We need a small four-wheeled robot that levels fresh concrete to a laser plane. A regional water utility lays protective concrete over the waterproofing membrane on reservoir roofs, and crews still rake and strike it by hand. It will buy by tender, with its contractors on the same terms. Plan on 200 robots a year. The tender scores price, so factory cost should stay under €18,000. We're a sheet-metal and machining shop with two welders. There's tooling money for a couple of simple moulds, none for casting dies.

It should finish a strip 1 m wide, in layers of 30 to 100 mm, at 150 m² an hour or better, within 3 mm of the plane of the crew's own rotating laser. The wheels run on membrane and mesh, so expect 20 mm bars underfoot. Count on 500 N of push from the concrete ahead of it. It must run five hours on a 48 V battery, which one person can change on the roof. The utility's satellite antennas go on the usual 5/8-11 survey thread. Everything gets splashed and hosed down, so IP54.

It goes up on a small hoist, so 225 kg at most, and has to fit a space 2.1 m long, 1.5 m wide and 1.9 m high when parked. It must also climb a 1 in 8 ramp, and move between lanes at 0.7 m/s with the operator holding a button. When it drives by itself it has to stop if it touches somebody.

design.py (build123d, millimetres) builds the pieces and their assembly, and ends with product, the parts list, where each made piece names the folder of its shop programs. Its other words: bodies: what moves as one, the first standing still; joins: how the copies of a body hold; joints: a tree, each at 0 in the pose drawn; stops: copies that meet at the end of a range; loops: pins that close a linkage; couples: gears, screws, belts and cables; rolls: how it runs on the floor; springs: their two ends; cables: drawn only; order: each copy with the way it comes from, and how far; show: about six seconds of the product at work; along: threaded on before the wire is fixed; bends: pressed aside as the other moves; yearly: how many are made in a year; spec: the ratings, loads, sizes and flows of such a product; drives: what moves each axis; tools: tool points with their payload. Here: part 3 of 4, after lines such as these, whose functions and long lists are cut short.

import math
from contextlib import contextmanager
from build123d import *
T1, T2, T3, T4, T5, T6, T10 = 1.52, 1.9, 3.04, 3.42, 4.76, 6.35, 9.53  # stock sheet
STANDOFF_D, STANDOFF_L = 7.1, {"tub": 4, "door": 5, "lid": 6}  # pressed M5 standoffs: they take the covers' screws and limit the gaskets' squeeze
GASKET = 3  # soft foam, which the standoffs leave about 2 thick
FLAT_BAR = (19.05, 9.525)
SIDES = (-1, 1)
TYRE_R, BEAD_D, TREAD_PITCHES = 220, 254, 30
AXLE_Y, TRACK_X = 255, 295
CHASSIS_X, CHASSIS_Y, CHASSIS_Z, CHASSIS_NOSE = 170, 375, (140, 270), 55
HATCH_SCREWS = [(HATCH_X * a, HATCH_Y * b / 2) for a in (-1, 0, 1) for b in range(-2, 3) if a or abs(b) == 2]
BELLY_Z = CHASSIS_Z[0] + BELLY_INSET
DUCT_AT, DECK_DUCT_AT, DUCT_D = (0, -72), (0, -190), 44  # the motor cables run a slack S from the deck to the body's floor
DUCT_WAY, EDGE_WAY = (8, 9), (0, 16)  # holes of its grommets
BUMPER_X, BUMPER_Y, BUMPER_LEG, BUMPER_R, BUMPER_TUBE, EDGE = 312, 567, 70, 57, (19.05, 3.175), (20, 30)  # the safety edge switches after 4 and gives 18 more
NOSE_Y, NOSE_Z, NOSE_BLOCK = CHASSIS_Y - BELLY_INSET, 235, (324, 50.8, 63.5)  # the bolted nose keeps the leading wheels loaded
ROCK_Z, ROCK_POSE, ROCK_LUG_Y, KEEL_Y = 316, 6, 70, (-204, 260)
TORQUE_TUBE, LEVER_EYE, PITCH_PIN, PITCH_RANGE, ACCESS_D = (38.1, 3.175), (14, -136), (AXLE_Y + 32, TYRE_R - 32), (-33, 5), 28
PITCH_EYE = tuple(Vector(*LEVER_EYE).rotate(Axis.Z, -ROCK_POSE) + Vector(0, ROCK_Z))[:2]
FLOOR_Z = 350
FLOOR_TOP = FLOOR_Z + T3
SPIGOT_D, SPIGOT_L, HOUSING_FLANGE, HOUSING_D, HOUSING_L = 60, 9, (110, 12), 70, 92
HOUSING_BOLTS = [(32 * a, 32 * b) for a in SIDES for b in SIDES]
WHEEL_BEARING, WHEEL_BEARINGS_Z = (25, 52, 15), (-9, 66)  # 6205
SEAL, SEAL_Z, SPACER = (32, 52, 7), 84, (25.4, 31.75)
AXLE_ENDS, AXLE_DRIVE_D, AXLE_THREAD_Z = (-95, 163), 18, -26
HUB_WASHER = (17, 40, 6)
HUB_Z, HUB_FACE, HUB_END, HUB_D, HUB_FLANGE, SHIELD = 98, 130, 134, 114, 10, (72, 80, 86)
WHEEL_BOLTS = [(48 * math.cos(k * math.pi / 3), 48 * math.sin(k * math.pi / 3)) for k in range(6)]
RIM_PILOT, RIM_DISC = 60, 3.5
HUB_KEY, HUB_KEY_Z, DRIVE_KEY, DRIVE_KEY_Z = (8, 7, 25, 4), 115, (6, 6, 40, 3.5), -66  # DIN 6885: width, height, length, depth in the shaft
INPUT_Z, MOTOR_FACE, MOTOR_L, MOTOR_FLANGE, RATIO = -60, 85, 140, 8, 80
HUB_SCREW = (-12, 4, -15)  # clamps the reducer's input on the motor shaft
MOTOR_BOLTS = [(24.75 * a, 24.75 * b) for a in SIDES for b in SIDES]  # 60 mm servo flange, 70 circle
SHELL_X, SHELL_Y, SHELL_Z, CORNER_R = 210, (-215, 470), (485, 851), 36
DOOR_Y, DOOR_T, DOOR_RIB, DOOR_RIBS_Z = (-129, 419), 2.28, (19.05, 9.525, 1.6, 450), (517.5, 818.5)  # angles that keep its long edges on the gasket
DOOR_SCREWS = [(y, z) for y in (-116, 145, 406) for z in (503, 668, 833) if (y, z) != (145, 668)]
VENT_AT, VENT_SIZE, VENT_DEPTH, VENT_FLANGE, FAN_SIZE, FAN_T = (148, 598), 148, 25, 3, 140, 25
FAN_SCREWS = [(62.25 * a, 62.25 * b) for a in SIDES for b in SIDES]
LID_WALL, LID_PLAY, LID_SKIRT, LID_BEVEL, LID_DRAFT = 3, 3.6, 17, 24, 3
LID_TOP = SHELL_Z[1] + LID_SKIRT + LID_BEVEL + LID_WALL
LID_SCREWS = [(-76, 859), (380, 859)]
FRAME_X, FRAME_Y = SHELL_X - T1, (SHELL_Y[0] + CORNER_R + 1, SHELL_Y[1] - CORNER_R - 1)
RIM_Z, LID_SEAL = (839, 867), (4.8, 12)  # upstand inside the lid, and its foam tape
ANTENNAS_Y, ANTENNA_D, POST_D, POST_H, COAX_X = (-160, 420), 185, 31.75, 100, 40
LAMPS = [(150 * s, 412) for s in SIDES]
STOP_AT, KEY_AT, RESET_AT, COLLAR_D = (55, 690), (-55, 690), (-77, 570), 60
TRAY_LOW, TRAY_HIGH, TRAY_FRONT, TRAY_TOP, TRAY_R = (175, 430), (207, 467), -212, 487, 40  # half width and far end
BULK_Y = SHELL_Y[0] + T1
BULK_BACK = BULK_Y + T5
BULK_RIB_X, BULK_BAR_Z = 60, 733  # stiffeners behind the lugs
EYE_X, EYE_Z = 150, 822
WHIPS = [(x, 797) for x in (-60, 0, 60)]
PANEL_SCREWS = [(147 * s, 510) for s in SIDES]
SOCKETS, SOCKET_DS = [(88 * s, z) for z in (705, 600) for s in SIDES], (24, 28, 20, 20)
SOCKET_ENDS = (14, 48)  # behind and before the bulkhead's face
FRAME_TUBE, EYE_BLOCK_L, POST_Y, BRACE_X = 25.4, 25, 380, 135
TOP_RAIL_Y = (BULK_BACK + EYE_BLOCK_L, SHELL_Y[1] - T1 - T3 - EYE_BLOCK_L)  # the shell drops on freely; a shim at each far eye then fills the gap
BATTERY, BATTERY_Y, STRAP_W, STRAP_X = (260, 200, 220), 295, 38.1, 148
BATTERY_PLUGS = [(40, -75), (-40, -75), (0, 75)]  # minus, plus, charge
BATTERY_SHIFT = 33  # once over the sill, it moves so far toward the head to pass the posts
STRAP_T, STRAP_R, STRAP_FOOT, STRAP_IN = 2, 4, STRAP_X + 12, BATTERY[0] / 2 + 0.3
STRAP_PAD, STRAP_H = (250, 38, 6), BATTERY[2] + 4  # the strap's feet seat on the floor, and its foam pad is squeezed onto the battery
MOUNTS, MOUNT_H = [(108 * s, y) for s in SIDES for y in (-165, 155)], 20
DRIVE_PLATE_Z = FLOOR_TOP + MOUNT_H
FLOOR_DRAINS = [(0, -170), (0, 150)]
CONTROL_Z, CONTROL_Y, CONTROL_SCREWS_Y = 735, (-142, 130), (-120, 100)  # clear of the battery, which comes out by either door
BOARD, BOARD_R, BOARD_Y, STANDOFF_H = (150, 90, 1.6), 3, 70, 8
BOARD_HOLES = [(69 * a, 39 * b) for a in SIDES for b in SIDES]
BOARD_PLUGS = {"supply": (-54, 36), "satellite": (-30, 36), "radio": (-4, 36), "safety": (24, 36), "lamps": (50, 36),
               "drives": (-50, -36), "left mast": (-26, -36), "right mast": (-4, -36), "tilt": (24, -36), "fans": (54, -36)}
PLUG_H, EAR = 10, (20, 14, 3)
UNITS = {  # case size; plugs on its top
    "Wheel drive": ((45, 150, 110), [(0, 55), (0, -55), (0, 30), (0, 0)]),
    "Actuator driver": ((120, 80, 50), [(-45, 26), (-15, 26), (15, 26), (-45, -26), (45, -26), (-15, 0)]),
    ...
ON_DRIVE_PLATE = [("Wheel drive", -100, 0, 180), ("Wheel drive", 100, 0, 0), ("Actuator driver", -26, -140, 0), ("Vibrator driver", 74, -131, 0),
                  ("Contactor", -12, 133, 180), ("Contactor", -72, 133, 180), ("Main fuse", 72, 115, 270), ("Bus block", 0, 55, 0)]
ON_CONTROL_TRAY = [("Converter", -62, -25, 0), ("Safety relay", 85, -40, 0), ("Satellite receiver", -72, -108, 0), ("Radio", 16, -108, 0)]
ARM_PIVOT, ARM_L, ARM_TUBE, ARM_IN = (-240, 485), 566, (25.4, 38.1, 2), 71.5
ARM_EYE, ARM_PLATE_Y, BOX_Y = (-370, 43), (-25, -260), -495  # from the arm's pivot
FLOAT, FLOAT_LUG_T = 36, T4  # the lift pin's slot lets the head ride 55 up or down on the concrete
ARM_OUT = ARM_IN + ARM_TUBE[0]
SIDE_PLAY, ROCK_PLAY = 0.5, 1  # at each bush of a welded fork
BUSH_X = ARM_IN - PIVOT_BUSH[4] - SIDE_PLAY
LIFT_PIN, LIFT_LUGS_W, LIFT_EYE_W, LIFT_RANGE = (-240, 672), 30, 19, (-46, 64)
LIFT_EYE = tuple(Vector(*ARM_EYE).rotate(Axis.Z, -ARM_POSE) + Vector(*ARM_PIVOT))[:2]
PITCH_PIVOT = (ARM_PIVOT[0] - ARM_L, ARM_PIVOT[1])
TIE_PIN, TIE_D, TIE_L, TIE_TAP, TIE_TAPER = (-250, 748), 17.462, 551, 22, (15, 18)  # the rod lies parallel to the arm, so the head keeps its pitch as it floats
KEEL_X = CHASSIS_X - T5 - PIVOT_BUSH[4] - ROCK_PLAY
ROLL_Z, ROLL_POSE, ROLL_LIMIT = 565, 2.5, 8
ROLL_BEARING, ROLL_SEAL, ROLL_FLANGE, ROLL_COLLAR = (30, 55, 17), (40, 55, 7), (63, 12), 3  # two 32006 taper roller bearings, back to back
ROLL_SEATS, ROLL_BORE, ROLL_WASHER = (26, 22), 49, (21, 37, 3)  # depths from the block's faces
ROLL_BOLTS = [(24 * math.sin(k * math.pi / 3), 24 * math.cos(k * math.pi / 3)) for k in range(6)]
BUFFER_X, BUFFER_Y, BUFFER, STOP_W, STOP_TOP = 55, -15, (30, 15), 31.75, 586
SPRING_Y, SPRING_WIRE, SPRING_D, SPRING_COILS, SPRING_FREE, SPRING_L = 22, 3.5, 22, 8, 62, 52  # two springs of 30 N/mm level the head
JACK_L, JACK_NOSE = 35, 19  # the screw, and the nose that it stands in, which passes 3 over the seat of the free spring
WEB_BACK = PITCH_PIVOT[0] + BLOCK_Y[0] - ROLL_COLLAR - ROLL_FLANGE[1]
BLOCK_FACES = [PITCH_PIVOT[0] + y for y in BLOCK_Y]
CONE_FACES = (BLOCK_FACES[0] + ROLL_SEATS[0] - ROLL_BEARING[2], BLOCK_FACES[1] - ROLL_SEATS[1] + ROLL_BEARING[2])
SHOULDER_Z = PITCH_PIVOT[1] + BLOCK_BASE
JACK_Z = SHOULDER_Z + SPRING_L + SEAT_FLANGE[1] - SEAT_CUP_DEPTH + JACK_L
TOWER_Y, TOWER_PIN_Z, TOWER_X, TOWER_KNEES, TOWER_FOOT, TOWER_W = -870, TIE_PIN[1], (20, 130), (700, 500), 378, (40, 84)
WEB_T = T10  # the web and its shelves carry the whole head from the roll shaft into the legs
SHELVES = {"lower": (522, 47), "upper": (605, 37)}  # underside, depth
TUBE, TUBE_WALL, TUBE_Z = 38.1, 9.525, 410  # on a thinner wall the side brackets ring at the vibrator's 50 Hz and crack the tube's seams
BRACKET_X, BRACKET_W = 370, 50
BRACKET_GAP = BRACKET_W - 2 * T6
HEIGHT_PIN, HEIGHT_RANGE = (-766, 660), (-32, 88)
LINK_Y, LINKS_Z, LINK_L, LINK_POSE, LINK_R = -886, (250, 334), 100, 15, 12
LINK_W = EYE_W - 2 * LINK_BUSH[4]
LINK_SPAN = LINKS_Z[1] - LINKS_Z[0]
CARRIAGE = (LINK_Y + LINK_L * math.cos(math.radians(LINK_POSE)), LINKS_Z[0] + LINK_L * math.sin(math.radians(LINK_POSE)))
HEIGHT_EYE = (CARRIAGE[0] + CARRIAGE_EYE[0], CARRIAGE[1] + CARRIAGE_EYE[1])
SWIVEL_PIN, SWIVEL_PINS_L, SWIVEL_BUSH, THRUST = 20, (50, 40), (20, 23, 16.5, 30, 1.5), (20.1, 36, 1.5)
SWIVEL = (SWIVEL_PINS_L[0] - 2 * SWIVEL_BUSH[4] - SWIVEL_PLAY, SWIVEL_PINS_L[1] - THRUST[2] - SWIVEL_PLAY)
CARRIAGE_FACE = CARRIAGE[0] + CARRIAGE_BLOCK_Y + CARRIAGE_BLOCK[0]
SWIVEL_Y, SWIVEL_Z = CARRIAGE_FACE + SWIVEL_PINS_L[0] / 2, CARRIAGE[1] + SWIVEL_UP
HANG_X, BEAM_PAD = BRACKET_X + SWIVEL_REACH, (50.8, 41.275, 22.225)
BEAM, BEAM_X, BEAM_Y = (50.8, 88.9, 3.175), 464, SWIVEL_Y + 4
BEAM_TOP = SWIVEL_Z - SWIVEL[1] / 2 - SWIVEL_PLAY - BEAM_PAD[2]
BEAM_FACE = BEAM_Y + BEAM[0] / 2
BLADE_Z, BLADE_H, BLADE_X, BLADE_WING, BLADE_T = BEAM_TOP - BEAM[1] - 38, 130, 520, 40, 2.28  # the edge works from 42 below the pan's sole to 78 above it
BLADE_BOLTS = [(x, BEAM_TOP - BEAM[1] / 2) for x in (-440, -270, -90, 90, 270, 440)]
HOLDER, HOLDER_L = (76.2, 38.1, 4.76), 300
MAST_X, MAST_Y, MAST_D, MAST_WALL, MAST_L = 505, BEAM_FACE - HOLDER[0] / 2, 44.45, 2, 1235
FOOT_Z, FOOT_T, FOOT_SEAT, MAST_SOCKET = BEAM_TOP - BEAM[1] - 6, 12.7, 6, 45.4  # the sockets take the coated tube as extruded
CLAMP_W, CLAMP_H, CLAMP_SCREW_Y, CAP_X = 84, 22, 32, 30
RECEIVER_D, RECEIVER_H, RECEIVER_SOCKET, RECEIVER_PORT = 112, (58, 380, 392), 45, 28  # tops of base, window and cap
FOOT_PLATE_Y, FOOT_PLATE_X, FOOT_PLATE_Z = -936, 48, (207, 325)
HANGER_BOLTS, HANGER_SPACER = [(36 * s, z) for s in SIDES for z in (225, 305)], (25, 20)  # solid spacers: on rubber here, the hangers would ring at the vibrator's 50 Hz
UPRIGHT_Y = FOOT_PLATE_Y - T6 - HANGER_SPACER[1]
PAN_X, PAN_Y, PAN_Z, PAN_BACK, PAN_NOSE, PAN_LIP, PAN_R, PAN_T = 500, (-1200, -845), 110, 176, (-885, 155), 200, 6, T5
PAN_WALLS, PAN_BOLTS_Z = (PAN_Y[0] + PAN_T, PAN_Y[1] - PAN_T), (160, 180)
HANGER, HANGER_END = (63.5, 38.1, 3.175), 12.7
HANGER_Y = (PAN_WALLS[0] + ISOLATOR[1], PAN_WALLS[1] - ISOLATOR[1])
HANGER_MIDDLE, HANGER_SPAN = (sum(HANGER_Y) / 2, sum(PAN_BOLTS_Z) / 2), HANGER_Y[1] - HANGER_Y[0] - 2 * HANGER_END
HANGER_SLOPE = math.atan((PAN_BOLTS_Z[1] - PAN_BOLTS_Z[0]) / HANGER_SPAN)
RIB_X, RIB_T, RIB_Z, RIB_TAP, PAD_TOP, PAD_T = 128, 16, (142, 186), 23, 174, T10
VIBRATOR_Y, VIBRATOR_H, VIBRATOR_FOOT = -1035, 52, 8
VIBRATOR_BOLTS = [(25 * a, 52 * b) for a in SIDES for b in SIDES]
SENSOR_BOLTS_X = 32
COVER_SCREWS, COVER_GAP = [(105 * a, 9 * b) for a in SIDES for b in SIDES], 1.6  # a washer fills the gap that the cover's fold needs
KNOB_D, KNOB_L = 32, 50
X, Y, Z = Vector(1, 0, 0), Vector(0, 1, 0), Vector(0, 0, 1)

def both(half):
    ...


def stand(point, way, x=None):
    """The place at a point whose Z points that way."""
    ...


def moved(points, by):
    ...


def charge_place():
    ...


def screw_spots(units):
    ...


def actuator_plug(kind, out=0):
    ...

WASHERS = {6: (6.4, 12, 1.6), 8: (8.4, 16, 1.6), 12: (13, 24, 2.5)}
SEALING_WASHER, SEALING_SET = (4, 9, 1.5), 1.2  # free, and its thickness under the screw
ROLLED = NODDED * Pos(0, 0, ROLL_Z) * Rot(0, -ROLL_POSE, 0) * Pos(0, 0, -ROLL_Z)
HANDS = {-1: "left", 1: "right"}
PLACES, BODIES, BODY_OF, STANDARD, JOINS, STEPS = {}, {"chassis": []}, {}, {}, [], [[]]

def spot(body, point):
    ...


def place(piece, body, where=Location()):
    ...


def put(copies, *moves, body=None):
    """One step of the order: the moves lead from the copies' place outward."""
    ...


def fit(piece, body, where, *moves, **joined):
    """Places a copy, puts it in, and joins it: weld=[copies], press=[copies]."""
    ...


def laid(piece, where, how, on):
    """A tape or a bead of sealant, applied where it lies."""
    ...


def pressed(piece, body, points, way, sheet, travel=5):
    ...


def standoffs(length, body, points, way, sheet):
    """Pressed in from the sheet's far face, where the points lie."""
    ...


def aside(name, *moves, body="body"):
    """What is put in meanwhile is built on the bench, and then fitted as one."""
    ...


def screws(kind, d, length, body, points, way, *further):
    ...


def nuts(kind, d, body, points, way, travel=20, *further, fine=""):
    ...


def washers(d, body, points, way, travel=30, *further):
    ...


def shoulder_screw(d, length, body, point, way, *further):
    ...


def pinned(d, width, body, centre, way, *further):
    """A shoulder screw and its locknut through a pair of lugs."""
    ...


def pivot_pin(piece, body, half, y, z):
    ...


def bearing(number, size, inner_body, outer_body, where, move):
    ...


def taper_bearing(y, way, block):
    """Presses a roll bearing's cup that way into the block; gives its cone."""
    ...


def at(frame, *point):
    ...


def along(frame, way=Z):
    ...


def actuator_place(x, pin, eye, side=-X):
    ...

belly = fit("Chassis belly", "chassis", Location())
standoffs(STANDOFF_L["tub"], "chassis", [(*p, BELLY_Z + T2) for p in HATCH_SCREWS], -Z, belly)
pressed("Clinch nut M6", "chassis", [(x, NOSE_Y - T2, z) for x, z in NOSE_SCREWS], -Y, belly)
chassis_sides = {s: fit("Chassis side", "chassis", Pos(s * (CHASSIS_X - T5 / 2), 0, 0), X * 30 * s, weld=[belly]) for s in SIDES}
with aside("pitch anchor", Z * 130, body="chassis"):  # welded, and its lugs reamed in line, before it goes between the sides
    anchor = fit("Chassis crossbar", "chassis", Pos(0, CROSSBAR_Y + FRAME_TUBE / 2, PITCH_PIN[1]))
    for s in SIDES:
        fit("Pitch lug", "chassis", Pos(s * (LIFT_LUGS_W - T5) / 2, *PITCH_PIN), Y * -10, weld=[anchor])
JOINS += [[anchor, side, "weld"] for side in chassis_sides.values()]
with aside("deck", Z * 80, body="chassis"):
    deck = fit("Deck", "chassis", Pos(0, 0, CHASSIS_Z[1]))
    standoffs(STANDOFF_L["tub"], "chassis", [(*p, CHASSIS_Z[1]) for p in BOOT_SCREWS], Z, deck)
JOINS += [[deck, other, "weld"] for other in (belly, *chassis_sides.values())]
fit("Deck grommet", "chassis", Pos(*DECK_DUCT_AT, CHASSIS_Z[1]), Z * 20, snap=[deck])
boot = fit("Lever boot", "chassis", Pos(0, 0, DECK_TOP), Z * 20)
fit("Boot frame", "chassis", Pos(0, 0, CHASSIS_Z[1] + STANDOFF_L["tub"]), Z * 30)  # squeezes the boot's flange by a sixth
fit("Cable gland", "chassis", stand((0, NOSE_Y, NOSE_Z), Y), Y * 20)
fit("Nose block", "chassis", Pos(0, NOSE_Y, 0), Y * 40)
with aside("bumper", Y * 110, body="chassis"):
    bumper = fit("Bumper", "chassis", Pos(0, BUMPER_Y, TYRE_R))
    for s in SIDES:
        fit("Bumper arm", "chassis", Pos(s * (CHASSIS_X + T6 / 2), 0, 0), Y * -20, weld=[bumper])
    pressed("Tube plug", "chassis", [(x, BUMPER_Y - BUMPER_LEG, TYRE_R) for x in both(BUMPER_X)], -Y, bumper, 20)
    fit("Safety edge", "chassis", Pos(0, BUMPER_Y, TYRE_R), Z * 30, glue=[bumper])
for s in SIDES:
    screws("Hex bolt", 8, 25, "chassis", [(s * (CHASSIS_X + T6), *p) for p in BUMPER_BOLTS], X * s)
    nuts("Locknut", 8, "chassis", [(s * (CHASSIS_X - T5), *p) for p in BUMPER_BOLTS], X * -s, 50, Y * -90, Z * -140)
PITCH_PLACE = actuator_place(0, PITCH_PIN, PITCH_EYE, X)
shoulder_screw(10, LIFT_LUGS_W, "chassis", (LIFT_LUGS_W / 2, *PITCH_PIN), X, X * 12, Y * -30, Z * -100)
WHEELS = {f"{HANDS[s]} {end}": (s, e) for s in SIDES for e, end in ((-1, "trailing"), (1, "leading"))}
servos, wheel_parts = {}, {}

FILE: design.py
for corner, (s, e) in WHEELS.items():
    wheel, rotor, out = f"{corner} wheel", f"{corner} rotor", X * s
    axle = stand((s * CHASSIS_X, e * AXLE_Y, TYRE_R), out, Y * -e)
    box = axle * Pos(0, 0, -T5)
    servos[corner] = servo = box * stand((MOTOR_FACE, 0, INPUT_Z), X, Z)
    with aside(f"{corner} gearmotor", out * -34.5, Y * -20 * e, Z * -130, body="chassis"):
        _, gear_in, gear_out = put([place("Reducer", "chassis", box), place("Reducer input", rotor, servo), place("Reducer output", wheel, box)])
        motor = put([place("Servo", "chassis", servo), place("Servo rotor", rotor, servo)], along(servo) * 40)
        JOINS.append([gear_in, motor[1], "clamp"])
        screws("Cap screw", 4, 12, rotor, [at(servo, *HUB_SCREW)], along(servo, Y), along(servo, Y) * 30)
        screws("Cap screw", 4, 16, "chassis", [at(servo, *p, MOTOR_FLANGE) for p in MOTOR_BOLTS], along(servo))
    with aside(f"{corner} hub unit", out * 110, body="chassis"):
        housing = fit("Axle housing", "chassis", axle)
        outer = bearing(6205, WHEEL_BEARING, wheel, "chassis", axle * Pos(0, 0, WHEEL_BEARINGS_Z[1]), out * 40)
        fit("Shaft seal", "chassis", axle * Pos(0, 0, SEAL_Z), out * 20, press=[housing])
        shaft = fit("Axle", wheel, axle, out * 200, press=[outer[0]])
        fit("Axle spacer", wheel, axle * Pos(0, 0, WHEEL_BEARINGS_Z[0] + WHEEL_BEARING[2]), out * -170)
        inner = bearing(6205, WHEEL_BEARING, wheel, "chassis", axle * Pos(0, 0, WHEEL_BEARINGS_Z[0]), out * -110)
        JOINS += [[outer[1], housing, "press"], [inner[1], housing, "press"], [inner[0], shaft, "press"]]
        fit("Bearing nut", wheel, stand(at(axle, 0, 0, WHEEL_BEARINGS_Z[0]), -out), out * -100)
        fit("Drive key", wheel, axle * Pos(AXLE_DRIVE_D / 2 - DRIVE_KEY[3], 0, DRIVE_KEY_Z), along(axle, X) * 20, press=[shaft])
        fit("Hub key", wheel, axle * Pos(WHEEL_BEARING[0] / 2 - HUB_KEY[3], 0, HUB_KEY_Z), along(axle, X) * 20, press=[shaft])
    screws("Cap screw", 8, 30, "chassis", [at(axle, *p, HOUSING_FLANGE[1]) for p in HOUSING_BOLTS], out)
    fit("Hub", wheel, axle, out * 80)
    fit("Hub washer", wheel, axle * Pos(0, 0, HUB_END), out * 35)
    nuts("Locknut", 16, wheel, [at(axle, 0, 0, HUB_END + HUB_WASHER[2])], out, 30)
    middle = axle * Pos(0, 0, TRACK_X - CHASSIS_X)
    _, tyre = put([place("Rim", wheel, middle), place("Tyre", wheel, middle)], out * 100)
    screws("Hex bolt", 8, 16, wheel, [at(axle, *p, HUB_FACE + RIM_DISC) for p in WHEEL_BOLTS], out)
    wheel_parts[corner] = dict(motor=motor, gears=[gear_in, gear_out], tyre=tyre)

# The body frame, welded
with aside("body frame", Z * 200, body="chassis"):
    floor = fit("Tray floor", "body", Pos(0, 0, FLOOR_Z))
    pressed("Mount stud", "body", [(*p, FLOOR_Z) for p in MOUNTS], Z, floor, -12)
    pressed("Strap stud", "body", [(x, BATTERY_Y, FLOOR_Z) for x in both(STRAP_X)], Z, floor, -17)
    with aside("rocker", Z * -30):
        torque_tube = fit("Torque tube", "body", stand((0, 0, ROCK_Z), X))
        keels, levers = [], []
        for s in SIDES:
            levers.append(fit("Pitch lever", "body", Pos(s * (LIFT_LUGS_W - T5) / 2, 0, ROCK_Z), X * 170 * s, weld=[torque_tube]))
            keels.append(fit("Keel", "body", Pos(s * (KEEL_X - T10 / 2), 0, ROCK_Z), X * 20 * s, weld=[torque_tube]))
    JOINS += [[keel, floor, "weld"] for keel in keels]
    tray_wall = fit("Tray wall", "body", Location(), Z * 30, weld=[floor])
    tray_sides = [fit(f"{hand.title()} tray side", "body", Location(), Z * 30, weld=[floor, tray_wall]) for hand in HANDS.values()]
    bulkhead = fit("Bulkhead", "body", Pos(0, BULK_Y, 0), Y * -30, weld=[floor, *tray_sides])
    bar = fit("Bulkhead bar", "body", Pos(0, BULK_BACK, BULK_BAR_Z), Y * 30, weld=[bulkhead])
    pivot_lugs, tie_lugs = [], []
    for s in SIDES:
        fit("Bulkhead rib", "body", Pos(s * BULK_RIB_X, BULK_BACK, FLOOR_TOP), Y * 25, Z * 150, weld=[floor, bulkhead, bar])
        fit("Brace", "body", Pos(s * (BRACE_X + T5 / 2), 0, 0), Vector(0, 60, 60), Z * 450, weld=[floor, bulkhead, bar])
        pivot_lugs.append(fit("Pivot lug", "body", Pos(s * (BUSH_X - T10 / 2), *ARM_PIVOT), Y * -30, weld=[bulkhead]))
        tie_lugs.append(fit("Tie lug", "body", Pos(s * (TOWER_X[0] - T6 / 2), *TIE_PIN), Y * -30, weld=[bulkhead]))
        fit("Lift lug", "body", Pos(s * (LIFT_LUGS_W - T5) / 2, *LIFT_PIN), Y * -30, weld=[bulkhead])
        fit("Battery stop", "body", Pos(0, BATTERY_Y + s * (BATTERY[1] + FLAT_BAR[1] + 2) / 2, FLOOR_TOP), Z * 520, weld=[floor])
        post = fit("Frame post", "body", Pos(s * EYE_X, POST_Y, FLOOR_TOP), Z * 500, weld=[floor])
        block = fit("Eye block", "body", Pos(s * EYE_X, TOP_RAIL_Y[0] - EYE_BLOCK_L / 2, EYE_Z), Y * 30, weld=[bulkhead])
        rail = fit("Top rail", "body", Pos(s * EYE_X, 0, EYE_Z), Z * 40, weld=[post, block])
        fit("Eye block", "body", Pos(s * EYE_X, TOP_RAIL_Y[1] + EYE_BLOCK_L / 2, EYE_Z), Y * 30, weld=[rail])
    for s, keel, pivot_lug, tie_lug in zip(SIDES, keels, pivot_lugs, tie_lugs):
        fit("Pivot bush", "body", stand((s * KEEL_X, 0, ROCK_Z), X * s), X * 40 * s, press=[keel])
        fit("Pivot bush", "body", stand((s * BUSH_X, *ARM_PIVOT), X * s), X * 20 * s, press=[pivot_lug])
        pressed("Rod end spacer", "body", [(s * TOWER_X[0], *TIE_PIN)], X * -s, tie_lug, -20)
    fit("Floor grommet", "body", Pos(*DUCT_AT, FLOOR_Z), Z * 520, snap=[floor])
    for p in FLOOR_DRAINS:
        fit("Drain valve", "body", stand((*p, FLOOR_TOP), -Z), Z * -10, snap=[floor])
pivot_pin("Rock pin", "chassis", CHASSIS_X, 0, ROCK_Z)
pinned(10, LIFT_LUGS_W, "body", (0, LEVER_EYE[0], ROCK_Z + LEVER_EYE[1]), X, Z * -100)
for s in SIDES:
    fit("Blanking plug", "chassis", stand((s * (CHASSIS_X - T5), 0, round(PITCH_EYE[1])), X * s), X * 20 * s, snap=[chassis_sides[s]])
HATCH_TOP = BELLY_Z + T2 - STANDOFF_L["tub"]
fit("Hatch gasket", "chassis", Pos(0, 0, BELLY_Z - GASKET), Z * -10, glue=[belly])
hatch = fit("Hatch", "chassis", Pos(0, 0, HATCH_TOP - T3), Z * -10)
screws("Hex bolt", 5, 10, "chassis", [(*p, HATCH_TOP - T3) for p in HATCH_SCREWS], -Z)
fit("Drain valve", "chassis", stand((0, 0, HATCH_TOP), -Z), Z * -10, snap=[hatch])
fit("Charge socket", "body", charge_place(), along(charge_place()) * 30)
fit("Panel nut", "body", charge_place() * Pos(0, 0, -T1) * Rot(180, 0, 0), along(charge_place()) * -20)

# Electrics
unit_places = {}


def mount_units(units, top, seat, way):
    for name, x, y, turn in units:
        where = Pos(x, y, top) * Rot(0, 0, turn)
        unit_places[fit(name, "body", where, Z * 20)] = where
    screws("Cap screw", 4, 10, "body", [(*p, top + seat) for p in screw_spots(units)], way)


put([place("Plate mount", "body", Pos(*p, FLOOR_TOP)) for p in MOUNTS], Z * 20)
with aside("drive panel", Z * 520):
    plate = fit("Drive plate", "body", Pos(0, 0, DRIVE_PLATE_Z))
    pressed("Clinch nut M4", "body", [(*p, DRIVE_PLATE_Z) for p in screw_spots(ON_DRIVE_PLATE)], -Z, plate)
    mount_units(ON_DRIVE_PLATE, DRIVE_PLATE_Z + T3, EAR[2], Z)
screws("Cap screw", 6, 10, "body", [(*p, DRIVE_PLATE_Z + T3) for p in MOUNTS], Z)
BOARD_PLACE = Pos(0, BOARD_Y, CONTROL_Z + STANDOFF_H)
with aside("control panel", Z * 130):
    tray = fit("Control tray", "body", Pos(0, 0, CONTROL_Z))
    pressed("Standoff", "body", [(*p, CONTROL_Z) for p in moved(BOARD_HOLES, (0, BOARD_Y))], Z, tray, -12)
    mount_units(ON_CONTROL_TRAY, CONTROL_Z + T2, -T2, -Z)
    fit("Control board", "body", BOARD_PLACE, Z * 20)
    screws("Cap screw", 3, 6, "body", [at(BOARD_PLACE, *p, BOARD[2]) for p in BOARD_HOLES], Z)
screws("Button screw", 5, 8, "body", [(x, y, EYE_Z + FRAME_TUBE / 2 + T2) for x in both(EYE_X) for y in CONTROL_SCREWS_Y], Z)

# Covers
with aside("shell", Y * -1, Z * 400):
    front = fit("Front panel", "body", Location())
    frames = [fit("Door frame", "body", Pos(s * (FRAME_X - T3 / 2), 0, 0), X * -20 * s, weld=[front]) for s in SIDES]  # spot welds
    rear = fit("Rear panel", "body", Location(), Y * 40, weld=frames)
    rims = [fit("Lid rim", "body", Pos(0, y - s * T1, RIM_Z[0]) * Rot(0, 0, 90 + 90 * s), Z * 35, weld=[panel, *frames]) for s, y, panel in zip(SIDES, SHELL_Y, (front, rear))]
    for s, frame in zip(SIDES, frames):
        for cover, spots in (("door", DOOR_SCREWS), ("lid", LID_SCREWS)):
            standoffs(STANDOFF_L[cover], "body", [(s * (FRAME_X - T3), *p) for p in spots], X * s, frame)
        fit("Door gasket", "body", Pos(s * (FRAME_X + GASKET / 2), 0, 0), X * 20 * s, glue=[frame])
    laid("Lid seal", Pos(0, 0, LID_SCREWS[0][1]), "wound", frames + rims)
for y, way in zip(SHELL_Y, (-Y, Y)):
    put([place("Lifting eye", "body", stand((x, y, EYE_Z), way, X)) for x in both(EYE_X)], way * 30)
for s in SIDES:
    fit("Eye shim", "body", Pos(s * EYE_X, SHELL_Y[1] - T1 - T3 / 2, EYE_Z) * Rot(0, 0, 90 - 90 * s), X * -40 * s, Y * -20, Z * 70)
screws("Button screw", 5, 8, "body", [(x, SHELL_Y[0], z) for x, z in PANEL_SCREWS], -Y)
laid("Tray seal", Pos(0, 0, TRAY_TOP), "poured", [tray_wall, *tray_sides, bulkhead, front, rear, *frames])
put([place("Whip aerial", "body", stand((x, SHELL_Y[0], z), -Y)) for x, z in WHIPS], Y * -20)
put([place(f"Socket M{d}", "body", stand((x, BULK_Y, z), -Y, X)) for (x, z), d in zip(SOCKETS, SOCKET_DS)], Y * -20)
fit("Switch plate", "body", Pos(0, SHELL_Y[1], 0), Y * 20, glue=[rear])
for (x, z), seat, pieces in ((STOP_AT, T1, ("Stop button", "Stop cap")), (KEY_AT, T1, ("Key switch", "Key knob")), (RESET_AT, 0, ("Reset button",))):
    put([place(piece, "body", stand((x, SHELL_Y[1] + seat, z), Y, X)) for piece in pieces], Y * 50)
    fit("Panel nut", "body", stand((x, SHELL_Y[1] - T1, z), -Y), Y * -45)
OVER_SILL = SHELL_Z[0] + 34 - FLOOR_TOP
fit("Battery", "body", Pos(0, BATTERY_Y, FLOOR_TOP), Z * OVER_SILL, Y * -BATTERY_SHIFT, X * 400)
with aside("battery strap", Z * (BATTERY[2] + 4), X * 400):
    strap = fit("Battery strap", "body", Pos(0, BATTERY_Y, FLOOR_TOP))
    fit("Strap pad", "body", Pos(0, BATTERY_Y, FLOOR_TOP + STRAP_H), Z * -20, glue=[strap])
for s in SIDES:
    nuts("Locknut", 6, "body", [(s * STRAP_X, BATTERY_Y, FLOOR_TOP + STRAP_T)], Z, OVER_SILL + 20, X * 100 * s)
DOOR_IN = FRAME_X - T3 + STANDOFF_L["door"]
# A fan blows out past its struts. Both have them toward +X: the left one draws air in by its hood, and the right one drives it out
FANS = {s: stand((x, *VENT_AT), -X, Y) for s, x in zip(SIDES, (FAN_T - DOOR_IN, DOOR_IN))}
for s in SIDES:
    out = X * s
    with aside(f"{HANDS[s]} door", out * 50):
        door = fit("Door", "body", Pos(s * (DOOR_IN + DOOR_T / 2), 0, 0))
        for z, way in zip(DOOR_RIBS_Z, (Z, -Z)):
            fit("Door rib", "body", stand((s * DOOR_IN, sum(DOOR_Y) / 2, z), way.cross(out), -out), out * -20, glue=[door])
        fit("Fan", "body", FANS[s], out * -30)
        fit("Vent hood", "body", stand((s * (DOOR_IN + DOOR_T), *VENT_AT), out, Y * s), out * 20)
        seats = [Vector(s * (DOOR_IN + DOOR_T + VENT_FLANGE), *p) for p in moved(FAN_SCREWS, VENT_AT)]
        put([place("Sealing washer", "body", stand(p, out)) for p in seats], out * 30)
        screws("Button screw", 4, 40, "body", [p + out * SEALING_SET for p in seats], out)
        nuts("Locknut", 4, "body", [(s * (DOOR_IN - FAN_T), *p) for p in moved(FAN_SCREWS, VENT_AT)], -out)
    screws("Button screw", 5, 10, "body", [(s * (DOOR_IN + DOOR_T), *p) for p in DOOR_SCREWS], out)
LID_UNDER = LID_TOP - LID_WALL
with aside("lid", Z * 60):
    fit("Lid", "body", Pos(0, 0, SHELL_Z[1]))
    fit("Lid spine", "body", Pos(0, 0, LID_UNDER), Z * -50)
    for y in ANTENNAS_Y:
        fit("Antenna post", "body", Pos(0, y, LID_TOP), Z * 20)
        washers(8, "body", [(0, y, LID_UNDER - T3)], -Z)
        screws("Cap screw", 8, 20, "body", [(0, y, LID_UNDER - T3 - WASHERS[8][2])], -Z)
        fit("Cable gland", "body", Pos(COAX_X, y, LID_TOP), Z * 20)
        nuts("Thin nut", 12, "body", [(COAX_X, y, LID_UNDER)], -Z, fine="x1.5")
        put([place(piece, "body", Pos(0, y, LID_TOP + POST_H)) for piece in ("Antenna base", "Antenna dome")], Z * 30)
    for p in LAMPS:
        put([place(piece, "body", Pos(*p, LID_TOP)) for piece in ("Lamp base", "Lamp dome")], Z * 30)
        fit("Panel nut", "body", stand((*p, LID_UNDER), -Z), Z * -25)
for s in SIDES:
    lid_x = FRAME_X + LID_PLAY + LID_WALL - (LID_SCREWS[0][1] - SHELL_Z[1] - 4.75) * math.tan(math.radians(LID_DRAFT))
    screws("Button screw", 5, 12, "body", [(s * lid_x, *p) for p in LID_SCREWS], X * s)

# Arm, lift actuator and pitch block
ARM = Pos(0, *ARM_PIVOT)
with aside("arm", Y * -60, body="arm"):
    crossbar = fit("Arm crossbar", "arm", ARM * Pos(0, ARM_EYE[0], 0))
    rails, arm_lugs = [], []
    for s in SIDES:
        arm_lugs.append(fit("Arm lug", "arm", ARM * Pos(s * (LIFT_LUGS_W - FLOAT_LUG_T - SIDE_PLAY) / 2, *ARM_EYE), Z * 20, weld=[crossbar]))
        rails.append(fit("Arm rail", "arm", ARM * Pos(s * (ARM_IN + ARM_OUT) / 2, 0, 0), X * 20 * s, weld=[crossbar]))
        for y, way in ((0, Y), (-ARM_L, -Y)):
            fit("Arm eye", "arm", ARM * stand((s * ARM_IN, y, 0), X * s), way * 30, weld=rails[-1:])
    fit("Arm plate", "arm", ARM * Pos(0, 0, ARM_TUBE[1] / 2), Z * 20, weld=rails)
    fit("Box plate", "arm", ARM * Pos(0, BOX_Y, -ARM_TUBE[1] / 2 - T3), Z * -20, weld=rails)
pivot_pin("Pivot pin", "arm", ARM_OUT, *ARM_PIVOT)
BOX = ARM * Pos(0, BOX_Y, -ARM_TUBE[1] / 2 - T3)
fit("Junction box", "arm", BOX, Z * -20)
screws("Cap screw", 5, 10, "arm", [at(BOX, x, 0, T3) for x in both(30)], Z)
LIFT_PLACE = actuator_place(0, LIFT_PIN, LIFT_EYE)
lift_drive = put([place("Lift actuator", "lift case", LIFT_PLACE), place("Lift rod", "lift rod", LIFT_PLACE)], Vector(0, -80, 30), Z * 100)
pinned(10, LIFT_LUGS_W, "body", (0, *LIFT_PIN), X)
float_pin = shoulder_screw(10, LIFT_LUGS_W, "float pin", at(ARM, LIFT_LUGS_W / 2, *ARM_EYE), X)
washers(8, "float pin", [at(ARM, -LIFT_LUGS_W / 2, *ARM_EYE)], -X)
nuts("Locknut", 8, "float pin", [at(ARM, -LIFT_LUGS_W / 2 - WASHERS[8][2], *ARM_EYE)], -X)
with aside("pitch block", Y * -80, body="pitch block"):
    pitch_block = fit("Pitch block", "pitch block", Pos(0, *PITCH_PIVOT))
    flange_cone = taper_bearing(CONE_FACES[0], Y, pitch_block)
    fit("Roll seal", "pitch block", stand((0, BLOCK_FACES[0] + ROLL_SEAL[2], ROLL_Z), -Y), Y * -20, press=[pitch_block])
    roll_shaft = fit("Roll shaft", "head", stand((0, WEB_BACK, ROLL_Z), Y, X), Y * -110, press=[flange_cone])  # a sleeve through the block's open bore backs the cone's inner ring
    nut_cone = taper_bearing(CONE_FACES[1], -Y, pitch_block)  # the block's face lies on the anvil for the cup, then the shaft's flange for the cone
    JOINS.append([nut_cone, roll_shaft, "press"])
    fit("Roll washer", "head", stand((0, CONE_FACES[1], ROLL_Z), Y), Y * 25)
    fit("Bearing nut", "head", stand((0, CONE_FACES[1] + ROLL_WASHER[2], ROLL_Z), Y), Y * 20)  # set until the play is gone
    fit("Roll cap", "pitch block", stand((0, BLOCK_FACES[1], ROLL_Z), Y), Y * 25, press=[pitch_block])
    for s, hand in HANDS.items():
        fit("Pivot bush", "pitch block", stand((s * BUSH_X, *PITCH_PIVOT), X * s), X * 20 * s, press=[pitch_block])
        fit("Roll buffer", "pitch block", Pos(s * BUFFER_X, PITCH_PIVOT[0] + BUFFER_Y, SHOULDER_Z), Z * 20)
        seat = Vector(s * BUFFER_X, PITCH_PIVOT[0] + SPRING_Y, SHOULDER_Z)
        screws("Button screw", 8, 12, "pitch block", [seat], Z)  # its head centres the spring
        fit(f"{hand.title()} roll spring", "pitch block", Pos(seat), Z * 20)
        fit("Spring seat", "head", Pos(seat + Z * SPRING_L), Z * 20)  # it lies loose on the free spring until the carrier is on
pivot_pin("Pivot pin", "arm", ARM_OUT, *PITCH_PIVOT)

# The carrier, welded, on its roll shaft; the cross tube's fillets at the legs and inner cheeks run all round, and their toes are dressed smooth before coating
with aside("carrier", Y * -110, body="head"):
    tube = fit("Cross tube", "head", Pos(0, TOWER_Y, TUBE_Z))
    legs = [fit("Tower leg", "head", Pos(0, TOWER_Y, 0) * Rot(0, 0, 90 - 90 * s), X * 300 * s, weld=[tube]) for s in SIDES]
    web = fit("Tower web", "head", Pos(0, WEB_BACK, ROLL_Z), Y * 40, weld=legs)
    for which, (z, _) in SHELVES.items():
        fit(f"{which.title()} shelf", "head", Pos(0, WEB_BACK - WEB_T, z), Y * -60, weld=[web, *legs])
    for s in SIDES:
        fit("Stop block", "head", Pos(s * BUFFER_X, WEB_BACK, 0), Y * 20, weld=[web])
        x = s * BRACKET_X
        inner = fit("Inner cheek", "head", Pos(x - s * (BRACKET_GAP + T6) / 2, 0, 0), X * 60 * s, weld=[tube])
        rib = fit("Bracket web", "head", Pos(x, -856, 530), X * 20 * s, weld=[inner])
        outer = fit("Outer cheek", "head", Pos(x + s * (BRACKET_GAP + T6) / 2, 0, 0), X * 20 * s, weld=[tube, rib])
        fit("Foot plate", "head", Pos(x, FOOT_PLATE_Y, 0), Y * -20, weld=[inner, outer])
    for s, leg in zip(SIDES, legs):
        pressed("Rod end spacer", "head", [(s * TOWER_X[0], TOWER_Y, TOWER_PIN_Z)], X * -s, leg, -20)
    backs = [Vector(x, TOWER_Y - TUBE / 2, TUBE_Z + z) for x, z in COVER_SCREWS]
    with aside("sensor cover", Y * -60, body="head"):
        fit("Sensor cover", "head", Pos(0, TOWER_Y, TUBE_Z))
        screws("Button screw", 6, 50, "head", [p - Y * (COVER_GAP + T1) for p in backs], -Y)
        washers(6, "head", [p - Y * COVER_GAP for p in backs], Y, 55)
    nuts("Locknut", 6, "head", [p + Y * TUBE for p in backs], Y)
    SENSOR = Pos(0, TOWER_Y, TUBE_Z - TUBE / 2)
    fit("Tilt sensor", "head", SENSOR, Z * -30)
    screws("Cap screw", 5, 55, "head", [at(SENSOR, x, 0, -6) for x in both(SENSOR_BOLTS_X)], -Z)
    nuts("Locknut", 5, "head", [at(SENSOR, x, 0, TUBE + T1) for x in both(SENSOR_BOLTS_X)], Z)
seats = [Vector(x, WEB_BACK - WEB_T, z) for x, z in moved(ROLL_BOLTS, (0, ROLL_Z))]
washers(6, "head", seats, -Y)
screws("Cap screw", 6, 20, "head", [p - Y * WASHERS[6][2] for p in seats], -Y)
screws("Cap screw", 12, JACK_L, "head", [(x, PITCH_PIVOT[0] + SPRING_Y, JACK_Z) for x in both(BUFFER_X)], Z)  # run down in turns until their heads seat, they load each spring to 300 N

# Tie rod
TOWER_PIN = (0, TOWER_Y, TOWER_PIN_Z)
tie_ends = [Vector(0, *TIE_PIN), at(ROLLED, *TOWER_PIN)]
tie_way, tie_middle = (tie_ends[1] - tie_ends[0]).normalized(), (tie_ends[0] + tie_ends[1]) / 2
with aside("tie rod", Y * -15, Vector(0, -12, 50)):
    fit("Tie rod", "tie rod", stand(tie_middle, tie_way))
    for s, end, body, centre in zip(SIDES, tie_ends, ("body", "head"), ((0, *TIE_PIN), TOWER_PIN)):
        with aside(f"rod end on the {body}", tie_way * 30 * s):
            put([place("Rod end", "tie rod", stand(end, tie_way * -s, (X - tie_way * tie_way.X).normalized())), place("Rod end ball", body, Pos(centre))])
            nuts("Thin nut", 10, "tie rod", [tie_middle + tie_way * (s * (TIE_L / 2 + 5))], tie_way * -s, 30)
for body, (_, y, z) in (("body", (0, *TIE_PIN)), ("head", TOWER_PIN)):
    pinned(10, 2 * TOWER_X[0], body, (0, y, z), -X)

# Links, carriages and height actuators
height_drives, height_places = {}, {}
for s, hand in HANDS.items():
    x, out = s * BRACKET_X, X * s
    for z, level in zip(LINKS_Z, ("lower", "upper")):
        body, where = f"{hand} {level} link", stand((x, LINK_Y, z), X, Y.rotate(Axis.X, LINK_POSE))
        with aside(body, Y * 80, body=body):
            link = fit("Link", body, where)
            for side in SIDES:
                pressed("Link bush", body, [at(where, u, 0, side * LINK_W / 2) for u in (0, LINK_L)], X * side, link, 20)
        pinned(12, BRACKET_W, "head", (x, LINK_Y, z), out)
    body, where = f"{hand} carriage", Pos(x, *CARRIAGE)
    with aside(body, Y * 60, body=body):
        block = fit("Carriage block", body, where)
        for side in SIDES:
            fit("Carriage cheek", body, where * Pos(side * (BRACKET_GAP + T6) / 2, 0, 0), X * 20 * side, weld=[block])
        fit("Thread insert", body, stand((x, CARRIAGE_FACE, SWIVEL_Z), Y), Y * 30)
    for z in (0, LINK_SPAN):
        pinned(12, BRACKET_W, body, at(where, 0, 0, z), out)
    height_places[s] = where = actuator_place(x, HEIGHT_PIN, HEIGHT_EYE)
    height_drives[s] = put([place("Height actuator", f"{hand} height case", where), place("Height rod", f"{hand} height rod", where)], Y * 80)
    pinned(10, BRACKET_W, "head", (x, *HEIGHT_PIN), out)
    pinned(10, BRACKET_W, body, (x, *HEIGHT_EYE), out)
    turning = f"{hand} swivel"
    with aside(turning, Y * 20, body=turning):
        swivel = fit("Slotted swivel" if s > 0 else "Swivel", turning, Pos(x, SWIVEL_Y, SWIVEL_Z) * Rot(0, 0, 90 - 90 * s))
        for side in SIDES:
            pressed("Swivel bush", turning, [(x, SWIVEL_Y + side * SWIVEL[0] / 2, SWIVEL_Z)], Y * side, swivel, 20)
    shoulder_screw(SWIVEL_PIN, SWIVEL_PINS_L[0], body, (x, CARRIAGE_FACE + SWIVEL_PINS_L[0], SWIVEL_Z), Y)

# The scraper, welded, with its blade
MASTS = {s: Pos(s * MAST_X, MAST_Y, FOOT_Z) * Rot(0, 0, 90 - 90 * s) for s in SIDES}
CLAMP_Z = FOOT_T + HOLDER_L
with aside("scraper", Z * -10, Y * 100, body="scraper"):
    beam = fit("Scraper beam", "scraper", Pos(0, BEAM_Y, BEAM_TOP - BEAM[1] / 2))
    for s, mast in MASTS.items():
        fit("Beam pad", "scraper", Pos(s * HANG_X, SWIVEL_Y, BEAM_TOP), Z * 20, weld=[beam])
        holder = fit("Mast holder", "scraper", mast * Pos(BEAM_X - MAST_X, 0, FOOT_T), X * 20 * s, weld=[beam])
        fit("Mast foot", "scraper", mast, X * 90 * s, weld=[holder])
        fit("Clamp saddle", "scraper", mast * Pos(0, 0, CLAMP_Z), Z * 20, weld=[holder])
    put([place("Thread insert", "scraper", Pos(x, SWIVEL_Y, BEAM_TOP + BEAM_PAD[2])) for x in both(HANG_X)], Z * 30)
    fit("Blade", "scraper", Pos(0, BEAM_FACE, BLADE_Z), Y * 30)
    backs = [Vector(x, BEAM_FACE - BEAM[0], z) for x, z in BLADE_BOLTS]
    put([place("Beam sleeve", "scraper", stand(p, Y)) for p in backs], Y * -60)
    washers(6, "scraper", [(x, BEAM_FACE + BLADE_T, z) for x, z in BLADE_BOLTS], Y)
    screws("Hex bolt", 6, 65, "scraper", [(x, BEAM_FACE + BLADE_T + WASHERS[6][2], z) for x, z in BLADE_BOLTS], Y)
    washers(6, "scraper", backs, -Y)
    nuts("Locknut", 6, "scraper", [p - Y * WASHERS[6][2] for p in backs], -Y)
for x in both(HANG_X):
    top = SWIVEL_Z + SWIVEL[1] / 2
    fit("Thrust washer", "scraper", Pos(x, SWIVEL_Y, top), Z * 20)
    shoulder_screw(SWIVEL_PIN, SWIVEL_PINS_L[1], "scraper", (x, SWIVEL_Y, top + THRUST[2]), Z)

# The driver holds the vibrator at 2,800 to 3,100 rpm, and runs it through the lower speeds, at which the plate rings, without dwelling
HANGER_SEATS = [Vector(s * BRACKET_X + x, FOOT_PLATE_Y, z) for s in SIDES for x, z in HANGER_BOLTS]
for p, (x, _) in zip(HANGER_SEATS, 2 * HANGER_BOLTS):
    washers(6, "head", [p], Y, 12, X * x)
    screws("Hex bolt", 6, 45, "head", [p + Y * WASHERS[6][2]], Y, X * x)
put([place("Hanger spacer", "head", stand(p - Y * T6, -Y)) for p in HANGER_SEATS], Y * -45)
VIBRATOR = Pos(0, VIBRATOR_Y, PAD_TOP + VIBRATOR_H)
with aside("vibrating plate", Y * -160, body="head"):
    pan = fit("Pan", "head", Location())
    for s in SIDES:
        fit("Pan end", "head", Pos(s * (PAN_X + T4 / 2), 0, 0), X * 20 * s, weld=[pan])
    feet = moved(VIBRATOR_BOLTS, (0, VIBRATOR_Y))
    with aside("vibrator bridge", Z * 100, body="head"):  # welded and coated by itself
        pad = fit("Vibrator pad", "head", Pos(0, 0, PAD_TOP))
        pressed("Vibrator stud", "head", [(*p, PAD_TOP - PAD_T) for p in feet], Z, pad, -32)
        for s in SIDES:
            fit("Pad rib", "head", Pos(s * RIB_X, 0, 0), X * 20 * s, weld=[pad])
    for y, z, way in zip(PAN_Y, PAN_BOLTS_Z, (-Y, Y)):
        seats = [Vector(x, y, z) for x in both(RIB_X)]
        washers(8, "head", seats, way)
        screws("Hex bolt", 8, 25, "head", [p + way * WASHERS[8][2] for p in seats], way)
    vibrator = put([place("Vibrator", "head", VIBRATOR), place("Vibrator rotor", "vibrator rotor", VIBRATOR),
                    *[place("Vibrator cover", "head", VIBRATOR * stand((0, 0, 0), X * s, Y)) for s in SIDES]], Z * 40)
    nuts("Locknut", 8, "head", [(*p, PAD_TOP + VIBRATOR_FOOT) for p in feet], Z)
    for s, hand in HANDS.items():
        x = s * BRACKET_X
        with aside(f"{hand} hanger", Z * 90, body="head"):
            bar = fit("Hanger bar", "head", Pos(x, *HANGER_MIDDLE) * Rot(math.degrees(HANGER_SLOPE), 0, 0))
            for y, z, way in zip(HANGER_Y, PAN_BOLTS_Z, (-Y, Y)):
                fit("Hanger end", "head", Pos(x, y - way.Y * HANGER_END / 2, z), way * 20, weld=[bar])
            upright = fit("Hanger upright", "head", Pos(x, UPRIGHT_Y, 0), Z * 20, weld=[bar])
            fit("Hanger gusset", "head", Pos(x, 0, 0), Z * 20, weld=[bar, upright])
            for y, z, way in zip(HANGER_Y, PAN_BOLTS_Z, (-Y, Y)):
                fit("Plate isolator", "head", stand((x, y, z), way), way * 20)
        back, nose = (Vector(x, y, z) for y, z in zip(PAN_Y, PAN_BOLTS_Z))
        washers(8, "head", [nose], Y)
        screws("Hex bolt", 8, 16, "head", [nose + Y * WASHERS[8][2]], Y)
        fit("Isolator stud", "head", stand(back + Y * (PAN_T + 10 - 35), -Y), Y * -40)
        washers(8, "head", [back], -Y)
        nuts("Locknut", 8, "head", [back - Y * WASHERS[8][2]], -Y, 30)
seats = [Vector(p.X, UPRIGHT_Y - T6, p.Z) for p in HANGER_SEATS]
washers(6, "head", seats, -Y, 140)
nuts("Locknut", 6, "head", [p - Y * WASHERS[6][2] for p in seats], -Y, 140)

# Masts and receivers
RECEIVERS = {s: Pos(s * MAST_X, MAST_Y, FOOT_Z + FOOT_T - FOOT_SEAT + MAST_L - RECEIVER_SOCKET) for s in SIDES}
for s, mast in MASTS.items():
    pole = fit("Mast", "scraper", mast * Pos(0, 0, FOOT_T - FOOT_SEAT), Z * 340)
    fit("Clamp cap", "scraper", mast * Pos(0, 0, CLAMP_Z), X * 40 * s, clamp=[pole])
    put([place("Star knob", "scraper", stand(at(mast, CAP_X, y, CLAMP_Z + CLAMP_H / 2), X * s)) for y in both(CLAMP_SCREW_Y)], X * s * (KNOB_L + 2))
    where = RECEIVERS[s]
    put([place("Receiver base", "scraper", where), place("Receiver window", "scraper", where * Pos(0, 0, RECEIVER_H[0])), place("Receiver cap", "scraper", where)], Z * 60)
    fit("Clamp lever", "scraper", where * stand((-MAST_D / 2, 0, RECEIVER_PORT), -X, -Z), X * -40)

# Rails: 48 V from the battery through the 60 A main fuse and two contactors in series to the bus block, whose fuses feed each wheel drive (30 A, 2 x 4 mm2),
#   the actuator driver and the vibrator driver (15 A each, 2 x 1.5 mm2). 48 V, 5 A from the logic fuse through the key switch to the converter.
#   24 V, 4 A from the converter to the control board, which feeds radio, satellite receiver and safety relay, and through a self-resetting fuse each the lamps, the fans,
#   either laser receiver and the tilt sensor. The charging socket goes to the pack's BMS.
# CAN: three separate lines, each with 120 ohms at both ends. One runs from the board through the left wheel drive, actuator driver and vibrator driver to the right wheel drive,
#   which is terminated; one from laser receiver to laser receiver by way of the board; one from the board to the tilt sensor. Nothing outside the cabinet touches the drives' line.
# Wheel motors: each wheel drive has one hybrid cable (phases, brake, encoder) to each servo of its side, through the duct into the chassis.
# Actuators: the actuator driver has a motor stage and a brake output for each. One cable (motor, brake, encoder, limit switches) goes to the pitch actuator, one to the lift's socket.
#   Those of both height actuators join the vibrator driver's phases and the tilt sensor's 24 V and CAN in the head harness, which the junction box splits.
# Sensors: each laser receiver has 24 V and CAN by its coiled lead, and its own address, so either socket serves; coaxial cables join the two antennas and three aerials to their receivers.
# Stop: the stop button, the bumper's safety edge and the radio's stop contacts (which also open if the link is lost) each feed two channels of the safety relay, beside the board's enable.
#   The relay holds both contactors; without them the drives are dead and all brakes set. It closes again only when the reset button is pressed and let go while both
#   contactors' mirror contacts show them open. The board reads the relay's two status outputs.
# Speed: a two-channel lead from the relay to each wheel drive carries safe torque off and the release of its safe speed limit. The drives hold 150 mm/s or less by themselves
#   (a pass runs at 100); 50 ms of delay and 0.5 g of braking then take 10 of the safety edge's 18 mm of overtravel. The full 800 mm/s, at which no edge can stop the robot,
#   is released only while the operator, with the way in view, presses the remote's hold-to-run button.
# No fixed lead crosses the battery's way: they drop at the control tray's end, run above the door openings, and come down along the rear panel.
CABLES = []
RED, BLUE, JACKET = "red plastic", "#3f6fc4 plastic", "black rubber"


def rounded(items, r):
    """Points and directions along corners, each rounded to r; a body's name stands before the corners that it carries."""
    corners = []
    for item in items:
        if isinstance(item, str):
            body = item
        else:
            corners.append((body, Vector(spot(body, item))))
    runs = [b - a for (_, a), (_, b) in zip(corners, corners[1:])]
    need = [0, *(max(3, r * math.tan(math.radians(a.get_angle(b)) / 2)) for a, b in zip(runs, runs[1:])), 0]
    share = [min(1, run.length / max(a + b, 0.01)) for run, a, b in zip(runs, need, need[1:])]
    through = [(*corners[0], runs[0])]
    for k, (body, p) in enumerate(corners[1:-1], 1):
        reach = need[k] * min(share[k - 1], share[k])
        through += [(body, p - runs[k - 1].normalized() * reach, runs[k - 1]), (body, p + runs[k].normalized() * reach, runs[k])]
    through.append((*corners[-1], runs[-1]))
    keep = [0, *(k for k in range(1, len(through) - 1) if min((through[k][1] - through[j][1]).length for j in (k - 1, -1)) > 2), -1]
    return [[body, list(p), list(way.normalized())] for body, p, way in (through[k] for k in keep)]


def lead(d, *items, finish=JACKET, r=None):
    CABLES.append({"d": d, "finish": finish, "through": rounded(("body", *items), r or 4 * d)})


def coil(top, middle, bottom, turns, r=17):
    """Points and directions along a coiled lead, wound round a curve that leans toward the middle point."""
    a, b, c = (Vector(p) for p in (top, middle, bottom))

    def point(t):
        way = ((b - a) * (1 - t) + (c - b) * t).normalized()
        side, angle = way.cross(Y).normalized(), 2 * math.pi * turns * t
        return a * (1 - t) ** 2 + b * (2 * t * (1 - t)) + c * t ** 2 + (side * math.cos(angle) + way.cross(side) * math.sin(angle)) * r

    return [(point(t), (point(t + 1e-4) - point(t)).normalized()) for t in (k / (4 * turns) for k in range(4 * turns + 1))]


def plug(unit, k, copy=1):
    (_, _, h), plugs = UNITS[unit]
    return at(unit_places[f"{unit}-{copy}"], *plugs[k], h + PLUG_H)


def board_plug(name):
    return at(BOARD_PLACE, *BOARD_PLUGS[name], BOARD[2])


def above(point, z):
    return Vector(point.X, point.Y, z)


def hop(d, a, b, z, *between, finish=JACKET):
    """Between two plugs that face up, arching to a height."""
    lead(d, a, above(a, z), *between, above(b, z), b, finish=finish)


def socket(k, out=0):
    """The tail of the plug in a bulkhead socket, or a point further out."""
    return Vector(SOCKETS[k][0], BULK_Y - SOCKET_ENDS[1] - out, SOCKETS[k][1])


def socket_back(k, out=0):
    return Vector(SOCKETS[k][0], BULK_Y + SOCKET_ENDS[0] + out, SOCKETS[k][1])


LIFT_SOCKET, HEAD_SOCKET, RECEIVER_SOCKETS = 0, 1, {-1: 2, 1: 3}
minus, plus, charge = (Vector(x, BATTERY_Y + y, FLOOR_TOP + BATTERY[2] + PLUG_H) for x, y in BATTERY_PLUGS)

# Power
hop(7, plus, plug("Main fuse", 0), 620, finish=RED)
hop(7, plug("Main fuse", 1), plug("Contactor", 0), 490, finish=RED)
hop(7, plug("Contactor", 1), plug("Contactor", 1, 2), 505, finish=RED)
hop(7, plug("Contactor", 0, 2), plug("Bus block", 0), 490, finish=RED)
hop(7, minus, plug("Bus block", 1), 635)
hop(10, plug("Bus block", 2), plug("Wheel drive", 1, 1), 545)
hop(10, plug("Bus block", 5), plug("Wheel drive", 1, 2), 545)
hop(6, plug("Bus block", 3), plug("Actuator driver", 2), 525)
hop(6, plug("Bus block", 4), plug("Vibrator driver", 0), 515)
lead(8, at(charge_place(), 0, 0, -14), at(charge_place(), 0, 0, -35), (0, 434, 620), above(charge, 620), charge)
key, stop, reset = (Vector(x, SHELL_Y[1] + seat - 40, z) for (x, z), seat in ((KEY_AT, T1), (STOP_AT, T1), (RESET_AT, 0)))
logic, feed, tray_end, rear_run = plug("Main fuse", 2), plug("Converter", 0), CONTROL_Y[1] + 12, SHELL_Y[1] - 55
lead(3, logic, above(logic, 560), (122, tray_end, 600), (122, tray_end, 836), (122, rear_run, 836), (key.X + 4, rear_run, 836), (key.X + 4, rear_run, key.Z), key + X * 4, finish=RED)
lead(3, key - X * 4, (key.X - 4, rear_run, key.Z), (key.X - 4, rear_run, 825), (-118, 350, 825), (-118, feed.Y - 3, 825), above(feed, 825) - Y * 3, feed - Y * 3, finish=RED)
ground = plug("Bus block", 1) + X * 5
lead(3, ground, above(ground, 700), (-108, tray_end, 700), (-108, tray_end, 800), above(feed, 800) + Y * 3, feed + Y * 3)

# Control
hop(4, plug("Converter", 1), board_plug("supply"), 800)
hop(4, board_plug("satellite"), plug("Satellite receiver", 0), 810)
hop(4, board_plug("radio"), plug("Radio", 0), 815)
hop(5, board_plug("safety"), plug("Safety relay", 0), 830)
hop(4, plug("Radio", 4), plug("Safety relay", 6), 830)
for k, copy, x, z in ((2, 1, 104, 675), (3, 2, 112, 660)):
    relay, coil_plug = plug("Safety relay", k), plug("Contactor", 2, copy)
    lead(4, relay, above(relay, 835), (x, 25, 835), (x, tray_end, 835), (x, tray_end, z), above(coil_plug, z), coil_plug)
relay = plug("Safety relay", 1)
lead(5, stop, (stop.X, rear_run, stop.Z), (stop.X, rear_run, 825), (relay.X, 350, 825), above(relay, 825), relay)
relay = plug("Safety relay", 4)
lead(4, reset, reset - Y * 13, (-90, 417, 640), (-90, 417, 845), above(relay, 845), relay)
start, end = board_plug("drives"), plug("Wheel drive", 2)
lead(4, start, above(start, 780), (start.X, tray_end, 780), (start.X, tray_end, 600), above(end, 600), end)
hop(4, plug("Wheel drive", 0), plug("Actuator driver", 1), 530)
hop(4, plug("Actuator driver", 5), plug("Vibrator driver", 3), 470)
hop(4, plug("Vibrator driver", 1), plug("Wheel drive", 0, 2), 575)
for s in SIDES:
    relay, end, x = plug("Safety relay", 5) + X * 2.5 * s, plug("Wheel drive", 3, 1 + (s > 0)), 122 + 3 * s
    lead(4, relay, above(relay, 842), (x, -165, 842), (x, -165, 630 - 10 * s), above(end, 630 - 10 * s), end)
for s in SIDES:
    lamp, start = Vector(*LAMPS[s > 0], LID_TOP - 18), board_plug("lamps") + X * 2 * s
    lead(3, start, above(start, 858), above(lamp, 858) - X * 40 * s, above(lamp, 858), lamp)
    fan, start = at(FANS[s], -FAN_SIZE / 2 - PLUG_H, 0, FAN_T - 5), board_plug("fans") + X * 2 * s
    lead(3, start, above(start, 770), (start.X + 8, tray_end, 770), (start.X + 8, tray_end, 715), above(fan, 715) - Y * 25, fan - Y * 25, fan)
for name, k, x in (("tilt", HEAD_SOCKET, 52), ("right mast", RECEIVER_SOCKETS[1], 44), ("left mast", RECEIVER_SOCKETS[-1], -44)):
    start, z = board_plug(name), 822
    lead(3, start, above(start, z), (x, -170, z), (x, -170, SOCKETS[k][1] + 6), socket_back(k, 25) + Z * 6, socket_back(k) + Z * 6)
for y, k in zip(ANTENNAS_Y, (1, 2)):
    end = plug("Satellite receiver", k)
    hop_z = 850 + 8 * k
    lead(4, (COAX_X, y, LID_TOP + POST_H - 12), (COAX_X, y, hop_z), above(end, hop_z), end)
for k, (x, z) in enumerate(WHIPS, 1):
    end = plug("Radio", k)
    lead(3, (x, SHELL_Y[0] + 8, z), (x, -185, z), above(end, z), end)

# Into the chassis


def slack(way, z):
    """From a hole of the deck's grommet, along the gap under the body at a height, up into the same hole of the floor's."""
    low, high = Vector(DECK_DUCT_AT) + way, Vector(DUCT_AT) + way
    return above(low, z), "body", above(high, z + high.Y * math.sin(math.radians(ROCK_POSE)))


for corner, (s, e) in WHEELS.items():
    motor, drive = at(servos[corner], -44, 0, MOTOR_L - 30), at(unit_places[f"Wheel drive-{1 + (s > 0)}"], -UNITS["Wheel drive"][0][0] / 2 - PLUG_H, 20 * e * s, 80)
    way = Vector(DUCT_WAY[0] * s, -DUCT_WAY[1] * e)
    duct = Vector(DECK_DUCT_AT) + way
    below = [(34 * s, 0, 195), above(duct, 195)] if e > 0 else [(28 * s, -120, TYRE_R), above(duct, TYRE_R)]
    lead(7, "chassis", motor, motor - X * 27 * s, *below, *slack(way, 307 + 8 * e), above(Vector(DUCT_AT) + way, drive.Z + 12 + 12 * e), (22 * s, drive.Y, drive.Z), drive, r=24)
motor, driver = at(PITCH_PLACE, *actuator_plug("Pitch")), plug("Actuator driver", 3)
lead(6, "pitch case", motor, at(PITCH_PLACE, *actuator_plug("Pitch", 20)), "chassis", (*DECK_DUCT_AT, motor.Z), *slack(Vector(), 307), (*DUCT_AT, 500), above(driver, 500), driver)
relay, duct, arm_x = plug("Safety relay", 7), Vector(DECK_DUCT_AT) + EDGE_WAY, CHASSIS_X - 3
edge = Vector(arm_x, BUMPER_Y + BUMPER_TUBE[0] / 2 + 7, TYRE_R - EDGE[0] / 2)
lead(4, "chassis", edge, edge - Z * 14, (arm_x, BUMPER_Y - 30, edge.Z - 14), (arm_x, BUMPER_Y - 70, TYRE_R), (arm_x, NOSE_Y + 65, NOSE_Z), (0, NOSE_Y + 65, NOSE_Z), (0, NOSE_Y - 30, NOSE_Z),
     (45, NOSE_Y - 45, 252), (45, duct.Y, 252), above(duct, 252), *slack(Vector(EDGE_WAY), 294), above(Vector(DUCT_AT) + EDGE_WAY, 700), (110, -165, 700), (110, -165, 825), above(relay, 825), relay)

# To the head
for d, unit, k, to, shift in ((6, "Actuator driver", 0, LIFT_SOCKET, 0), (11, "Actuator driver", 4, HEAD_SOCKET, -5), (6, "Vibrator driver", 2, HEAD_SOCKET, 6)):
    start, end = plug(unit, k), socket_back(to) + X * shift
    lead(d, start, above(start, 480), (end.X, -160, 560 if to else 540), (end.X, -160, end.Z), end, r=3.2 * d)
lead(7, socket(LIFT_SOCKET), socket(LIFT_SOCKET, 110), (-70, -490, 630), "lift case", at(LIFT_PLACE, *actuator_plug("Lift", 75)) - X * 60, at(LIFT_PLACE, *actuator_plug("Lift", 45)), at(LIFT_PLACE, *actuator_plug("Lift")), r=60)
lead(14, socket(HEAD_SOCKET), socket(HEAD_SOCKET, 25), (100, -400, 750), (125, -550, 730), (125, -550, 590), "arm", (125, -330, 520), (110, -330, 435), (0, -480, at(BOX, 0, 0, -30).Z), at(BOX, 0, 45, -30), r=120)
for s, hand in HANDS.items():
    where, gland = height_places[s], at(BOX, 60 * s, 0, -45)
    lead(7, f"{hand} height case", at(where, *actuator_plug("Height")), at(where, *actuator_plug("Height", 55)), "head", (s * BRACKET_X, -655, 450), (s * 310, -835, 425), (s * 190, -835, 415),
         "arm", gland + X * 70 * s, gland, r=70)
low = [at(BOX, x, -10, -118) for x in both(20)]
# The box swings away from the head as the arm goes down, so both of its lower leads lie in a wide loop to the side
lead(7, "head", at(VIBRATOR, 0, 48, 36), at(VIBRATOR, 0, 88, 66), (-60, -890, 310), (-170, -865, 330), (-170, -775, 340), "arm", low[0] - Z * 25, low[0], finish=BLUE, r=36)
lead(5, "head", at(SENSOR, 0, 32, -15), at(SENSOR, 0, 56, -15), (135, -820, 350), (135, -760, 328), "arm", low[1] - Z * 21, low[1], r=24)
